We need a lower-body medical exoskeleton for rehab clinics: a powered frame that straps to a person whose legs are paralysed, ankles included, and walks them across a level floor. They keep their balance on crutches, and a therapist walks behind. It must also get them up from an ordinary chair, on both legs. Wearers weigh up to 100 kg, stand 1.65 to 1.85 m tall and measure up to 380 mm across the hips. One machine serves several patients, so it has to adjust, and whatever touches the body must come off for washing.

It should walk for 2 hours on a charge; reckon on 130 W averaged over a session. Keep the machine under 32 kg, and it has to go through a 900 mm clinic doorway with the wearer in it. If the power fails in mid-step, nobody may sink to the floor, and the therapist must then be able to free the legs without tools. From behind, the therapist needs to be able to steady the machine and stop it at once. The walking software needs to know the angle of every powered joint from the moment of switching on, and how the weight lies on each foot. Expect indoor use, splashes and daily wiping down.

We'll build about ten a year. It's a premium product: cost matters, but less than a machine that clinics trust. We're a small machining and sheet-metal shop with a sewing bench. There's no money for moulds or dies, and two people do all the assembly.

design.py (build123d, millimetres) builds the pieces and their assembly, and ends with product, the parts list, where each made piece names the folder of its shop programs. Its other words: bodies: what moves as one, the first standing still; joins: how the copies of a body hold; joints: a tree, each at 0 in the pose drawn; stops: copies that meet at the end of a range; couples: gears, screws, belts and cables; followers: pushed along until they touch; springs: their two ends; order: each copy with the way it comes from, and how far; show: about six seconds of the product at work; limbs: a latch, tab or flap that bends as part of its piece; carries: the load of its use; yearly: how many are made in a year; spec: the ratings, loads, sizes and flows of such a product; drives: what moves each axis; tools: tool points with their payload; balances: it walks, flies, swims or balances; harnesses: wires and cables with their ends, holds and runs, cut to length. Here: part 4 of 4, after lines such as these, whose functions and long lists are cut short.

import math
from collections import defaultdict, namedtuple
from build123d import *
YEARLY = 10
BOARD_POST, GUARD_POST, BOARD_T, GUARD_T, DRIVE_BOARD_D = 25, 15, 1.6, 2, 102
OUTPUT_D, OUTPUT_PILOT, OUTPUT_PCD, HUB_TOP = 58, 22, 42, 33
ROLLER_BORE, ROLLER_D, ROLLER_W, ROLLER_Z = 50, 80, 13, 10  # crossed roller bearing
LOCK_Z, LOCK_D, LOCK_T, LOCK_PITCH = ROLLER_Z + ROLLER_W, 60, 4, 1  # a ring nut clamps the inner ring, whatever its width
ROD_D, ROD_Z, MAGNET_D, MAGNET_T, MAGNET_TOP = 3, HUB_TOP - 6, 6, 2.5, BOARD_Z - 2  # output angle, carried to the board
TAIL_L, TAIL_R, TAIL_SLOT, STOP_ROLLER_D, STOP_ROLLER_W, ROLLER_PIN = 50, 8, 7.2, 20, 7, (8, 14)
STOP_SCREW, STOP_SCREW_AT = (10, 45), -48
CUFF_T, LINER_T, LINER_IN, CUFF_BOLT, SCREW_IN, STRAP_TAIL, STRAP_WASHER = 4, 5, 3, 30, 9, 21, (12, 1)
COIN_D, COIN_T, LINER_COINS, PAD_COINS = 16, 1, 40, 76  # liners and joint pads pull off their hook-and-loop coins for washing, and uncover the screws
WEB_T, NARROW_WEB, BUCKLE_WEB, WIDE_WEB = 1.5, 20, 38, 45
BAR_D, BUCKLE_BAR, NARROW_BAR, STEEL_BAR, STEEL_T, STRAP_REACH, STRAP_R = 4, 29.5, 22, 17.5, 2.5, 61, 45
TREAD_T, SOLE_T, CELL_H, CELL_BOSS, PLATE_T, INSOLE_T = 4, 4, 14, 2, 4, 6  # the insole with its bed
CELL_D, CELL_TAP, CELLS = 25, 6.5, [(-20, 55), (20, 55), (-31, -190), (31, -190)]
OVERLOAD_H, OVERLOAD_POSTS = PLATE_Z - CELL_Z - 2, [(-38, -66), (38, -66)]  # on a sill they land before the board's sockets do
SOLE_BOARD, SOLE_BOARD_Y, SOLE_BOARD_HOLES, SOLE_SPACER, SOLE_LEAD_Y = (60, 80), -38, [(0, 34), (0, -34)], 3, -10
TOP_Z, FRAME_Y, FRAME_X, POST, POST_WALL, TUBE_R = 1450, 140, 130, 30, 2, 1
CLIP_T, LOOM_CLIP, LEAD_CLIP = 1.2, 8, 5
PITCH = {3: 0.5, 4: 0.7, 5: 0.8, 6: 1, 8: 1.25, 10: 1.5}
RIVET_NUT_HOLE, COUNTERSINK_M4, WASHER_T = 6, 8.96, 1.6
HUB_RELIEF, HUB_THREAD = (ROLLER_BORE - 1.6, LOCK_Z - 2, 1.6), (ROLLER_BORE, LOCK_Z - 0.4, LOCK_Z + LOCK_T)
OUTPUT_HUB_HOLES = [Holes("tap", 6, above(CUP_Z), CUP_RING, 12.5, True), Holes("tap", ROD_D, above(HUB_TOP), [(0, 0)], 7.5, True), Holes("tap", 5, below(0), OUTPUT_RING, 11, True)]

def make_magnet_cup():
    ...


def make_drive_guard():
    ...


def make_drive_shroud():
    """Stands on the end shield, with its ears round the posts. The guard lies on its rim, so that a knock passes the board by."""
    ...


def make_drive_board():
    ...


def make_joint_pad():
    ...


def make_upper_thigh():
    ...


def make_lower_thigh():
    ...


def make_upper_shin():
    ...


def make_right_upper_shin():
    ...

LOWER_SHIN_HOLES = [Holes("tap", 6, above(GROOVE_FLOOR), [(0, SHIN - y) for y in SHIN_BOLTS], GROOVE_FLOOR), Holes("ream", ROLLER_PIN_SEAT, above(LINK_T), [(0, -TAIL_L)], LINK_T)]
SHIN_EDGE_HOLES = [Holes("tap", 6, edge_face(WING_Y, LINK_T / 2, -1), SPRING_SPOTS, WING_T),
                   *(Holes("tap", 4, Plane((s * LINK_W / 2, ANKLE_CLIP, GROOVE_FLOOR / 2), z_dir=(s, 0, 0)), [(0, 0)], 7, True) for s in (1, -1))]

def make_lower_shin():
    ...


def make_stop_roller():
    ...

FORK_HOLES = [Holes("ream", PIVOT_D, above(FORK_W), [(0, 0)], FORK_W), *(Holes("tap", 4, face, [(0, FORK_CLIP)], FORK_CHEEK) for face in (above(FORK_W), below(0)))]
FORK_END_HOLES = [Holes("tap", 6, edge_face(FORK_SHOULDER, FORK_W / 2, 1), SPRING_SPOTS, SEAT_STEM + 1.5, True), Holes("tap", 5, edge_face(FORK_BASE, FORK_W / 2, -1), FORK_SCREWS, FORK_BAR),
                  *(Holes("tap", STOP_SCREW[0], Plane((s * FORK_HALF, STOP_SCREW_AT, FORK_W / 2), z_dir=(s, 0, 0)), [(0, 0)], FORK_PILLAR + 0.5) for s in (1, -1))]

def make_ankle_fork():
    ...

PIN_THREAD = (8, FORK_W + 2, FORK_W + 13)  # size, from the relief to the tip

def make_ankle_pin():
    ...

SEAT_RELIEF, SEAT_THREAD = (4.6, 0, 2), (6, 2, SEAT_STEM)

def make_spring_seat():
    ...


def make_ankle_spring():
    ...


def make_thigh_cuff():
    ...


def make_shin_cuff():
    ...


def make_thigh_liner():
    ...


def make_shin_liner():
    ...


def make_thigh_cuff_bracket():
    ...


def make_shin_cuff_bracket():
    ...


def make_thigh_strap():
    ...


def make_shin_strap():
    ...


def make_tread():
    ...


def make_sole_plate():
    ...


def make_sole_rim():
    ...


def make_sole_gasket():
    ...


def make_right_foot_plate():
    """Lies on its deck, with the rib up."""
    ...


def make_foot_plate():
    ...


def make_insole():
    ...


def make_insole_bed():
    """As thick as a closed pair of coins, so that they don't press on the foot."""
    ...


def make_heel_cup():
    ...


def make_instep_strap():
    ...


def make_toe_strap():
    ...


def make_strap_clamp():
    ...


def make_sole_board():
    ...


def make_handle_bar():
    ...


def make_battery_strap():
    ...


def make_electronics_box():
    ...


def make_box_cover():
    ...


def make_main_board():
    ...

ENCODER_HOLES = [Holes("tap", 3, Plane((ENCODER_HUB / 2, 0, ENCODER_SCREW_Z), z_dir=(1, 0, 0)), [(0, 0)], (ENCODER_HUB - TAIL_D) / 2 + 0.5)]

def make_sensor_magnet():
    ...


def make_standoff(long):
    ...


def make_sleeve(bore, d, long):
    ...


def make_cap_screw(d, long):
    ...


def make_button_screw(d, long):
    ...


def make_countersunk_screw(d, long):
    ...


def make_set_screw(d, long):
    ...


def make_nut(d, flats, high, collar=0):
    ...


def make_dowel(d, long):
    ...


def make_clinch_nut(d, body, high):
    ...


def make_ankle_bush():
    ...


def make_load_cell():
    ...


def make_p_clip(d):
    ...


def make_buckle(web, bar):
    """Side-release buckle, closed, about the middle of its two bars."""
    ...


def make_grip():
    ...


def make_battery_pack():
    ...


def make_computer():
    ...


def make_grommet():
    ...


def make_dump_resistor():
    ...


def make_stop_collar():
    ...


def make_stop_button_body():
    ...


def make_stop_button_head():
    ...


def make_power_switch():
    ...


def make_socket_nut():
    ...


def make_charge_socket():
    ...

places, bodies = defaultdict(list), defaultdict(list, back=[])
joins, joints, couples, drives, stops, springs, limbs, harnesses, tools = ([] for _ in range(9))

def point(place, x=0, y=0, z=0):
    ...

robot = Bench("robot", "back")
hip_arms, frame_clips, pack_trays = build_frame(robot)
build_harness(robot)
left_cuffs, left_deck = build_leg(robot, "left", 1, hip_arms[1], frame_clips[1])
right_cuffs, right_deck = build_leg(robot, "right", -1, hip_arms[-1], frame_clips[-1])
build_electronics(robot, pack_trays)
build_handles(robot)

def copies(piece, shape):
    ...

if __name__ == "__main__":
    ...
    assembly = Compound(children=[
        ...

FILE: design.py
        *copies("Set screw M3x4", make_set_screw(3, 4)),  # Set screw M3x4
        *copies("Magnet cup", make_magnet_cup()),  # Magnet cup
        *copies("Sensor magnet", make_sensor_magnet()),  # Sensor magnet
        *copies("Board standoff", make_standoff(BOARD_POST)),  # Board standoff
        *copies("Drive shroud", make_drive_shroud()),  # Drive shroud
        *copies("Drive board", make_drive_board()),  # Drive board
        *copies("Guard standoff", make_standoff(GUARD_POST)),  # Guard standoff
        *copies("Drive guard", make_drive_guard()),  # Drive guard
        *copies("Clinch nut M4", make_clinch_nut(4, 7.9, 2)),  # Clinch nut M4
        *copies("Button screw M3x8", make_button_screw(3, 8)),  # Button screw M3x8
        *copies("Button screw M4x8", make_button_screw(4, 8)),  # Button screw M4x8
        *copies("Lead clip", make_p_clip(LEAD_CLIP)),  # Lead clip
        *copies("Upper thigh", make_upper_thigh()),  # Upper thigh
        *copies("Lower thigh", make_lower_thigh()),  # Lower thigh
        *copies("Cap screw M6x20", make_cap_screw(6, 20)),  # Cap screw M6x20
        *copies("Cap screw M5x25", make_cap_screw(5, 25)),  # Cap screw M5x25
        *copies("Button screw M4x10", make_button_screw(4, 10)),  # Button screw M4x10
        *copies("Thigh cuff", make_thigh_cuff()),  # Thigh cuff
        *copies("Thigh cuff bracket", make_thigh_cuff_bracket()),  # Thigh cuff bracket
        *copies("Countersunk screw M4x8", make_countersunk_screw(4, 8)),  # Countersunk screw M4x8
        *copies("Strap buckle", make_buckle(BUCKLE_WEB, BUCKLE_BAR)),  # Strap buckle
        *copies("Thigh strap", make_thigh_strap()),  # Thigh strap
        *copies("Countersunk screw M4x12", make_countersunk_screw(4, 12)),  # Countersunk screw M4x12
        *copies("Strap washer", make_sleeve(4.3, *STRAP_WASHER)),  # Strap washer
        *copies("Thigh liner", make_thigh_liner()),  # Thigh liner
        *copies("Hook coin", make_sleeve(0, COIN_D, COIN_T)),  # Hook coin
        *copies("Loop coin", make_sleeve(0, COIN_D, COIN_T)),  # Loop coin
        *copies("Button screw M6x16", make_button_screw(6, 16)),  # Button screw M6x16
        *copies("Cap screw M5x16", make_cap_screw(5, 16)),  # Cap screw M5x16
        *copies("Joint pad", make_joint_pad()),  # Joint pad
        *copies("Sole plate", make_sole_plate()),  # Sole plate
        *copies("Load cell", make_load_cell()),  # Load cell
        *copies("Button screw M5x10", make_button_screw(5, 10)),  # Button screw M5x10
        *copies("Button screw M5x12", make_button_screw(5, 12)),  # Button screw M5x12
        *copies("Overload post", make_nut(4, 7, OVERLOAD_H)),  # Overload post
        *copies("Sole rim", make_sole_rim()),  # Sole rim
        *copies("Sole gasket", make_sole_gasket()),  # Sole gasket
        *copies("Board spacer", make_sleeve(3.2, 6, SOLE_SPACER)),  # Board spacer
        *copies("Sole board", make_sole_board()),  # Sole board
        *copies("Foot plate", make_foot_plate()),  # Foot plate
        *copies("Right foot plate", make_right_foot_plate()),  # Right foot plate
        *copies("Ankle fork", make_ankle_fork()),  # Ankle fork
        *copies("Cap screw M5x20", make_cap_screw(5, 20)),  # Cap screw M5x20
        *copies("Heel cup", make_heel_cup()),  # Heel cup
        *copies("Countersunk screw M4x10", make_countersunk_screw(4, 10)),  # Countersunk screw M4x10
        *copies("Instep strap", make_instep_strap()),  # Instep strap
        *copies("Toe strap", make_toe_strap()),  # Toe strap
        *copies("Strap clamp", make_strap_clamp()),  # Strap clamp
        *copies("Insole bed", make_insole_bed()),  # Insole bed
        *copies("Insole", make_insole()),  # Insole
        *copies("Tread", make_tread()),  # Tread
        *copies("Spring seat", make_spring_seat()),  # Spring seat
        *copies("Ankle spring", make_ankle_spring()),  # Ankle spring
        *copies("Lower shin", make_lower_shin()),  # Lower shin
        *copies("Ankle bush", make_ankle_bush()),  # Ankle bush
        *copies("Stop roller", make_stop_roller()),  # Stop roller
        *copies("Roller pin", make_dowel(*ROLLER_PIN)),  # Roller pin
        *copies("Set screw M10x45", make_set_screw(*STOP_SCREW)),  # Set screw M10x45
        *copies("Thin nut M10", make_nut(10, 16, 5)),  # Thin nut M10
        *copies("Ankle pin", make_ankle_pin()),  # Ankle pin
        *copies("Pivot washer", make_sleeve(8.4, 16, WASHER_T)),  # Pivot washer
        *copies("Lock nut M8", make_nut(8, 13, 6.8, 2.4)),  # Lock nut M8
        *copies("Upper shin", make_upper_shin()),  # Upper shin
        *copies("Right upper shin", make_right_upper_shin()),  # Right upper shin
        *copies("Shin cuff", make_shin_cuff()),  # Shin cuff
        *copies("Shin cuff bracket", make_shin_cuff_bracket()),  # Shin cuff bracket
        *copies("Shin buckle", make_buckle(NARROW_WEB, NARROW_BAR)),  # Shin buckle
        *copies("Shin strap", make_shin_strap()),  # Shin strap
        *copies("Shin liner", make_shin_liner()),  # Shin liner
        *copies("Electronics box", make_electronics_box()),  # Electronics box
        *copies("Clinch standoff", make_sleeve(3, 4.2, 8)),  # Clinch standoff
        *copies("Clinch nut M3", make_clinch_nut(3, 6.3, 1.5)),  # Clinch nut M3
        *copies("Grommet", make_grommet()),  # Grommet
        *copies("Dump resistor", make_dump_resistor()),  # Dump resistor
        *copies("Washer M4", make_sleeve(4.3, 9, 0.8)),  # Washer M4
        *copies("Lock nut M4", make_nut(4, 7, 3.2, 1.8)),  # Lock nut M4
        *copies("Main board", make_main_board()),  # Main board
        *copies("Computer", make_computer()),  # Computer
        *copies("Button screw M3x6", make_button_screw(3, 6)),  # Button screw M3x6
        *copies("Power switch", make_power_switch()),  # Power switch
        *copies("Charge socket", make_charge_socket()),  # Charge socket
        *copies("Socket nut", make_socket_nut()),  # Socket nut
        *copies("Battery pack", make_battery_pack()),  # Battery pack
        *copies("Battery strap", make_battery_strap()),  # Battery strap
        *copies("Box cover", make_box_cover()),  # Box cover
        *copies("Stop collar", make_stop_collar()),  # Stop collar
        *copies("Stop button body", make_stop_button_body()),  # Stop button body
        *copies("Stop button head", make_stop_button_head()),  # Stop button head
        *copies("Stop button nut", make_sleeve(16, 20, 4)),  # Stop button nut
        *copies("Handle bar", make_handle_bar()),  # Handle bar
        *copies("Set screw M6x10", make_set_screw(6, 10)),  # Set screw M6x10
        *copies("Grip", make_grip()),  # Grip
    ])


def made(material, finish, *names, **more):
    return {name: {"folder": name.lower().replace(" ", "_").replace("-", "_"), "material": material, "finish": finish, **more} for name in names}


def unit(name, material, finish, grams, **more):
    return {"bought": name, "material": material, "finish": finish, "grams": grams, **more}


def thread(male, d, start, end, pitch=None):
    return {"male": male, "d": d, "pitch": pitch or PITCH[d], "from": [0, 0, start], "to": [0, 0, end]}


def tapped(groups):
    return [{"male": False, "d": h.d, "pitch": PITCH[h.d], "from": point(h.face.location, *spot), "to": point(h.face.location, *spot, -h.deep)} for h in groups if h.kind == "tap" for spot in h.spots]


def standoff(long, grams):
    return unit(f"male-female hexagon standoff M3 x {long} + 6, 5.5 across flats, brass", "brass", "nickel", grams, threads=[thread(True, 3, -0.75, -6), thread(False, 3, long, long - 6)])


SCREW_STANDARDS = {"Cap": "ISO4762", "Button": "ISO7380", "Countersunk": "ISO10642", "Set": "ISO4026"}
REDUCER = "strain wave reducer, cup component set 25, 100 to 1, 67 N m, output boss for 8 M6 class 12.9"
MOTOR = "frameless torque motor 70 x 10, bore 40, 0.75 N m, 48 V 7.2 A, potted, with Hall sensors and side leads"
ROLLER_BEARING = "crossed roller bearing 50 x 80 x 13, split outer ring, 20.9 kN"
BRAKE = "slim spring-applied brake 1.3 N m, 48 V 7 W, bore 10, 56 x 14.5, with its own friction flange and a spring-return hand release without a latch"
CHARGE_SOCKET = "GX aviation connector, 12 mm panel socket, 2 pins, 125 V, 5 A"
STOP_BUTTON = "emergency stop button 16 mm, one-piece body, 30 mm head, twist release, 1 NC, 3 A"
COINS = "self-adhesive hook-and-loop coins, 16 mm, one pair"

pieces = {
    **made("aluminium 6061-T6", "plain aluminium", "Pelvis beam", "Upright", "Top bar", "Pelvis slide", "Handle bar", "Crush sleeve", "Gear housing", "Bearing retainer", "Gear cover", "Rotor hub", "End shield"),
    **made("aluminium 6061-T6", "#1c1c1e anodised aluminium", "Stator tube", "Strap clamp"),
    **made("aluminium 7075-T6", "#1c1c1e anodised aluminium", "Sole plate", "Foot plate", "Right foot plate", "Back plate", "Harness keeper"),
    **made("aluminium 7075-T6", "#1c1c1e anodised aluminium", "Ankle fork", threads=tapped(FORK_END_HOLES + FORK_HOLES)),
    **made("aluminium 6061-T6", "#2b3c9e anodised aluminium", "Handle bracket"),
    **made("aluminium 7075-T6", "plain aluminium", "Hip arm", "Right hip arm", "Upper thigh", "Lower thigh", "Upper shin", "Right upper shin", "Thigh cuff bracket", "Shin cuff bracket"),
    **made("aluminium 7075-T6", "plain aluminium", "Lower shin", threads=tapped(SHIN_EDGE_HOLES + LOWER_SHIN_HOLES)),
    **made("aluminium 7075-T6", "plain aluminium", "Output hub", threads=[thread(True, *HUB_THREAD, LOCK_PITCH), *tapped(OUTPUT_HUB_HOLES)]),
    **made("aluminium 5052-H32", "plain aluminium", "Drive guard"),
    **made("aluminium 5052-H32", "#1c1c1e anodised aluminium", "Battery tray", "Electronics box", "Box cover"),
    **made("steel C45", "blackened steel", "Rotor shaft"),
    **made("steel C45", "blackened steel", "Lock ring", threads=[thread(False, ROLLER_BORE, 0, LOCK_T, LOCK_PITCH)]),
    **made("stainless steel 304", "stainless steel", "D-ring"),
    **made("stainless steel 301", "stainless steel", "Ankle spring"),
    **made("stainless steel 420", "stainless steel", "Steel buckle"),
    **made("stainless steel 304", "stainless steel", "Sensor rod", threads=[thread(True, ROD_D, 0, HUB_TOP - ROD_Z)]),
    **made("alloy steel 42CrMo4", "blackened steel", "Ankle pin", threads=[thread(True, *PIN_THREAD)]),
    **made("aluminium 7075-T6", "plain aluminium", "Spring seat", threads=[thread(True, *SEAT_THREAD)]),
    **made("bearing steel 100Cr6", "blackened steel", "Stop roller"),
    **made("brass C360", "brass", "Magnet cup"),
    **made("ABS", "#f0ece2 plastic", "Thigh cuff", "Shin cuff"),
    **made("foam", "#ddd0ba foam", "Thigh liner", "Shin liner"),
    **made("foam", "black foam", "Back cushion", "Shoulder pad", "Insole", "Joint pad", "Sole gasket"),
    **made("PA12", "black plastic", "Heel cup", "Sole rim"),
    **made("PETG", "clear", "Drive shroud"),
    **made("rubber", "black rubber", "Tread", "Insole bed"),
    **made("fabric", "black fabric", "Back pad", "Corset", "Apron", "Shoulder strap", "Waist belt", "Shoulder webbing", "Riser", "Chest strap",
           "Buckle tab", "Leg strap", "Seat strap", "Thigh strap", "Shin strap", "Instep strap", "Toe strap", "Battery strap"),
    **made("FR4", "green", "Drive board", "Sole board", "Main board"),
    "Circular spline": unit(REDUCER, "cast iron", "grey steel", 210),
    "Flexspline": unit(REDUCER, "alloy steel", "bright steel", 84),
    "Wave generator": unit(REDUCER, "bearing steel", "bright steel", 126),
    "Motor stator": unit(MOTOR, "laminated silicon steel and potted copper", "copper", 195),
    "Motor rotor": unit(MOTOR, "steel ring with neodymium magnets", "nickel", 71.6),
    "Roller bearing outer ring": unit(ROLLER_BEARING, "bearing steel", "ground steel", 156.8),
    "Roller bearing inner ring": unit(ROLLER_BEARING, "bearing steel", "ground steel", 113.2),
    "Brake body": unit(BRAKE, "mild steel S235", "zinc steel", 170),
    "Brake disc": unit(BRAKE, "steel hub, disc with linings", "black linings", 15),
    "Brake lever": unit(BRAKE, "mild steel S235", "zinc steel", 12),
    "Encoder ring": unit("multipole encoder magnet ring 26 on a set-screw hub, bore 10, 36 poles of 2 mm", "ferrite on aluminium", "black", 8, threads=tapped(ENCODER_HOLES)),
    "Shaft seal": unit("rotary shaft seal 58 x 72 x 8, type A, nbr", "rubber NBR", "black rubber", 16),
    "Circlip": unit("shaft circlip DIN 471 11 x 1", "spring steel", "blackened steel", 0.5, flexible=True),
    "Key 4x10": unit("parallel key DIN6885 A 4 x 4 x 10, steel C45", "steel C45", "bright steel", 1.15),
    "Key 3x6": unit("parallel key DIN6885 A 3 x 3 x 6, steel C45", "steel C45", "bright steel", 0.4),
    "Board standoff": standoff(BOARD_POST, 5.5),
    "Guard standoff": standoff(GUARD_POST, 3.3),
    "Board spacer": unit("aluminium round spacer M3 x 3, plain, outside 6", "aluminium", "plain aluminium", 0.16),
    "Overload post": unit(f"hexagon standoff M4 x {OVERLOAD_H}, female-female, 7 across flats, brass", "brass", "nickel", 3.3, threads=[thread(False, 4, 0, OVERLOAD_H)]),
    "Ankle bush": unit("flanged composite bush 10 x 12 x 7, flange 18", "mild steel strip with sintered bronze and PTFE lining", "tin-plated steel", 2.87),
    "Wave washer": unit("bearing preload wave washer 16 x 20.6 x 0.2, 1.5 free, 30 N", "spring steel", "blackened steel", 0.2, flexible=True),
    "Rivet nut": unit("blind rivet nut M4, flat head, sheet 0.5-3, steel", "zinc steel", "zinc steel", 1.38, threads=[thread(False, 4, -5.5, -10)]),
    "Charge socket": unit(CHARGE_SOCKET, "zinc alloy, nickel plated", "nickel", 6, threads=[thread(True, 12, 0, 9.5, 1)]),
    "Socket nut": unit(CHARGE_SOCKET, "brass, nickel plated", "nickel", 1, threads=[thread(False, 12, 2, 4, 1)]),
    "Load cell": unit("flat load cell 2.5 kN, 25 x 14, 350 ohm full bridge, M5 at both faces", "stainless steel", "stainless steel", 33,
                      threads=[thread(False, 5, 0, CELL_TAP), thread(False, 5, CELL_H, CELL_H - CELL_TAP)]),
    "Loom clip": unit("nylon P-clip 8 mm, 10 wide, M4, natural", "pa6", "white plastic", 0.75, flexible=True),
    "Lead clip": unit("nylon P-clip 5 mm, 10 wide, M4, black", "pa6", "black plastic", 0.6, flexible=True),
    "Strap buckle": unit("harness buckle with side release for 38 mm webbing, adjustable at both ends, 1.5 kN", "pa6-gf30", "black plastic", 16),
    "Shin buckle": unit("harness buckle with side release for 20 mm webbing, adjustable at both ends, 0.8 kN", "pa6-gf30", "black plastic", 7),
    "Chest buckle": unit("aluminium quick-release harness buckle for 45 mm webbing, adjustable at both ends, 9 kN", "aluminium", "plain aluminium", 60),
    "Grip": unit("handlebar grip 22 x 125, closed end", "rubber", "black rubber", 65),
    "Battery pack": unit("lithium-ion battery pack 7S2P 25.2 V 8 Ah, 30 A, with protection board and thermistor, rated for two in series", "ABS case", "black plastic", 1200),
    "Computer": unit("single-board computer 86 x 54, 1 GHz, wireless, 5 V 3 W", "FR4", "green", 45),
    "Grommet": unit("rubber grommet for a 25 mm hole, 25 x 19, 1.2 mm panel", "rubber", "black rubber", 2.6, flexible=True),
    "Stop button body": unit(STOP_BUTTON, "pa6", "yellow plastic", 10, threads=[thread(True, 16, -0.5, -10, 1)]),
    "Stop button head": unit(STOP_BUTTON, "pa6", "red plastic", 6),
    "Stop button nut": unit(STOP_BUTTON, "pa6", "grey plastic", 1.5, threads=[thread(False, 16, 0, 4, 1)]),
    "Power switch": unit("round rocker switch, hole 20, on-off, 6 A 250 V", "pa6", "black plastic", 5.7),
    "Stop collar": unit("guard collar for a 16 mm emergency stop button, 54 x 31", "pa6", "yellow plastic", 12),
    "Dump resistor": unit("aluminium-housed wirewound resistor 27 ohm, 50 W, 250 W for 5 s, with leads", "aluminium case", "gold anodised aluminium", 30),
    "Hook tape": unit("sew-on hook tape, 45 wide", "nylon fabric", "black fabric", 1.8, flexible=True),
    "Loop tape": unit("sew-on loop tape, 45 wide", "nylon fabric", "black fabric", 1.8, flexible=True),
    "Hook coin": unit(COINS, "nylon fabric", "white fabric", 0.1, flexible=True),
    "Loop coin": unit(COINS, "nylon fabric", "white fabric", 0.1, flexible=True),
    "Strap washer": unit("large or penny washer ISO7093 M4, 12 x 1, zinc steel", "steel", "zinc steel", 0.77),
    "Large washer": unit("large or penny washer ISO7093 M6, 18 x 1.6, zinc steel", "steel", "zinc steel", 2.8),
    **{name: {"bought": size} for name, size in {
        "Ball bearing outer ring": "BEARING 6801", "Ball bearing inner ring": "BEARING 6801", "Retainer O-ring": "ORING 80x1.5", "Cover O-ring": "ORING 85x1.5", "Sensor magnet": "MAGNET 6x2.5",
        "Pivot washer": "ISO7089 M8", "Clinch standoff": "STANDOFF M3x8", "Clinch stud": "STUD M4x12", "Clinch nut M3": "CLINCH M3", "Clinch nut M4": "CLINCH M4",
        "Clocking dowel": "ISO2338 3x14", "Roller pin": "ISO2338 8x14", "Thin nut M10": "ISO4035 M10",
        "Washer M4": "ISO7089 M4", "Washer M6": "ISO7089 M6", "Lock nut M4": "ISO10511 M4", "Lock nut M6": "ISO7040 M6", "Lock nut M8": "ISO7040 M8"}.items()},
    **{name: {"bought": f"{SCREW_STANDARDS[name.split()[0]]} {name.split()[-1]}"} for name in places if " screw M" in name},
}


def pose(seconds, left, right):
    """Hip, knee and ankle angles of both legs."""
    return {"move": {f"{side} {joint}": angle for side, leg in (("left", left), ("right", right)) for joint, angle in zip(("hip", "knee", "ankle"), leg)}, "seconds": seconds}


STAND, PUSH_OFF, TOE_OFF, SWING, HEEL_STRIKE, HIGH_STEP = (0, 0, 0), (-15, 14, 14), (20, 70, -3), (45, 62, -4), (24, 4, -6), (80, 88, -4)

# Supply rails
#   PACK    two 25.2 V packs in series, 42 to 57.4 V; each pack's own board watches its cells and thermistor. A 57.4 V 2 A charger, which is no part of the robot,
#           feeds them through F3 and a diode; the supervisor reads both packs and the charge socket, and keeps the motors off while it is plugged in.
#           It levels the packs by bleeding 19 mA from the fuller one; switched off, nothing draws on either
#   +48V    motor rail behind fuse F1 20 A and contactor K1, precharged through K2 and 68 ohms. From 60.6 V a chopper burns 135 W in the dump resistor,
#           the drives open their bridges above 65 V, and the suppressor clamps below the 100 V that all parts on the rail stand.
#           Each leg has a 10 A fuse, F5 and F6, ahead of its 12 A wires and 11 A contacts; its two drives together are held to 8 A, and to 12 A for 2 s
#   +12V    converter on the main board behind F2, which is ahead of F1, and the power switch, fused by F4 1 A: relay coils, drive and sole logic; the gate drivers are fed from +48V
#   +5V     converter on the main board, 1 A: computer and buzzer; +3V3 is made on each board
# Each motor (7.2 A, 17 A peak) hangs on J3 of its drive board, its Hall sensors on J4 and its brake on J5; both encoder chips lie under that board.
# Hip, thigh and shin looms chain main board, hip, knee and sole; the four load cells of a foot plug into its sole board.
# The stop button feeds the coils of K1 and K2, and the supervisor switches their other ends. Either also drops the RUN wire, without which a gate on each drive board
# opens its bridges and closes its brake, while logic stays on. A helper then frees a joint for as long as he holds its brake's lever.
# At each start every drive pulls against its closed brake, and the robot does not rise if one slips.
# Stand, walk and sit are commanded, and the charge is shown, on the therapist's tablet over the computer's radio.
product = {
    "name": "Lower-body medical exoskeleton",
    "yearly": YEARLY,
    "pieces": pieces,
    "bodies": dict(bodies),
    "joins": joins,  # screws without a lock nut, standoffs, spring seats, lock rings and the sensor rods are also set with thread locker
    "joints": joints,
    "stops": stops,
    "couples": couples,
    "springs": springs,
    "drives": drives,
    "tools": tools,
    "limbs": limbs,  # the open leg and seat straps are limp, and swing from their seams
    "followers": [{"joint": limb["name"], "between": ["Hook tape-1" if "Hook tape-1" in limb["with"] else limb["name"], *(left_cuffs if "left" in limb["name"] else right_cuffs)], "toward": -1} for limb in limbs],  # a leg pushes them aside as it swings back
    "balances": True,  # it walks; the wearer keeps the balance with crutches, and empty it is held or seated
    "harnesses": harnesses,
    "order": robot.steps,
    "carries": [{"on": [left_deck, right_deck], "newtons": 1000}],  # a wearer of 100 kg
    "show": [pose(0.7, SWING, STAND), pose(0.6, HEEL_STRIKE, PUSH_OFF), pose(0.6, STAND, TOE_OFF), pose(0.4, STAND, SWING), pose(0.6, PUSH_OFF, HEEL_STRIKE), pose(0.6, TOE_OFF, STAND),
             pose(0.8, HIGH_STEP, STAND), pose(0.9, STAND, STAND), pose(0.9, STAND, HIGH_STEP), pose(0.9, STAND, STAND)],
    "spec": {"grams": 26000, "size": [740, None, TOP_Z], "volts": 50.4, "watts": 130, "run_hours": 2},
}
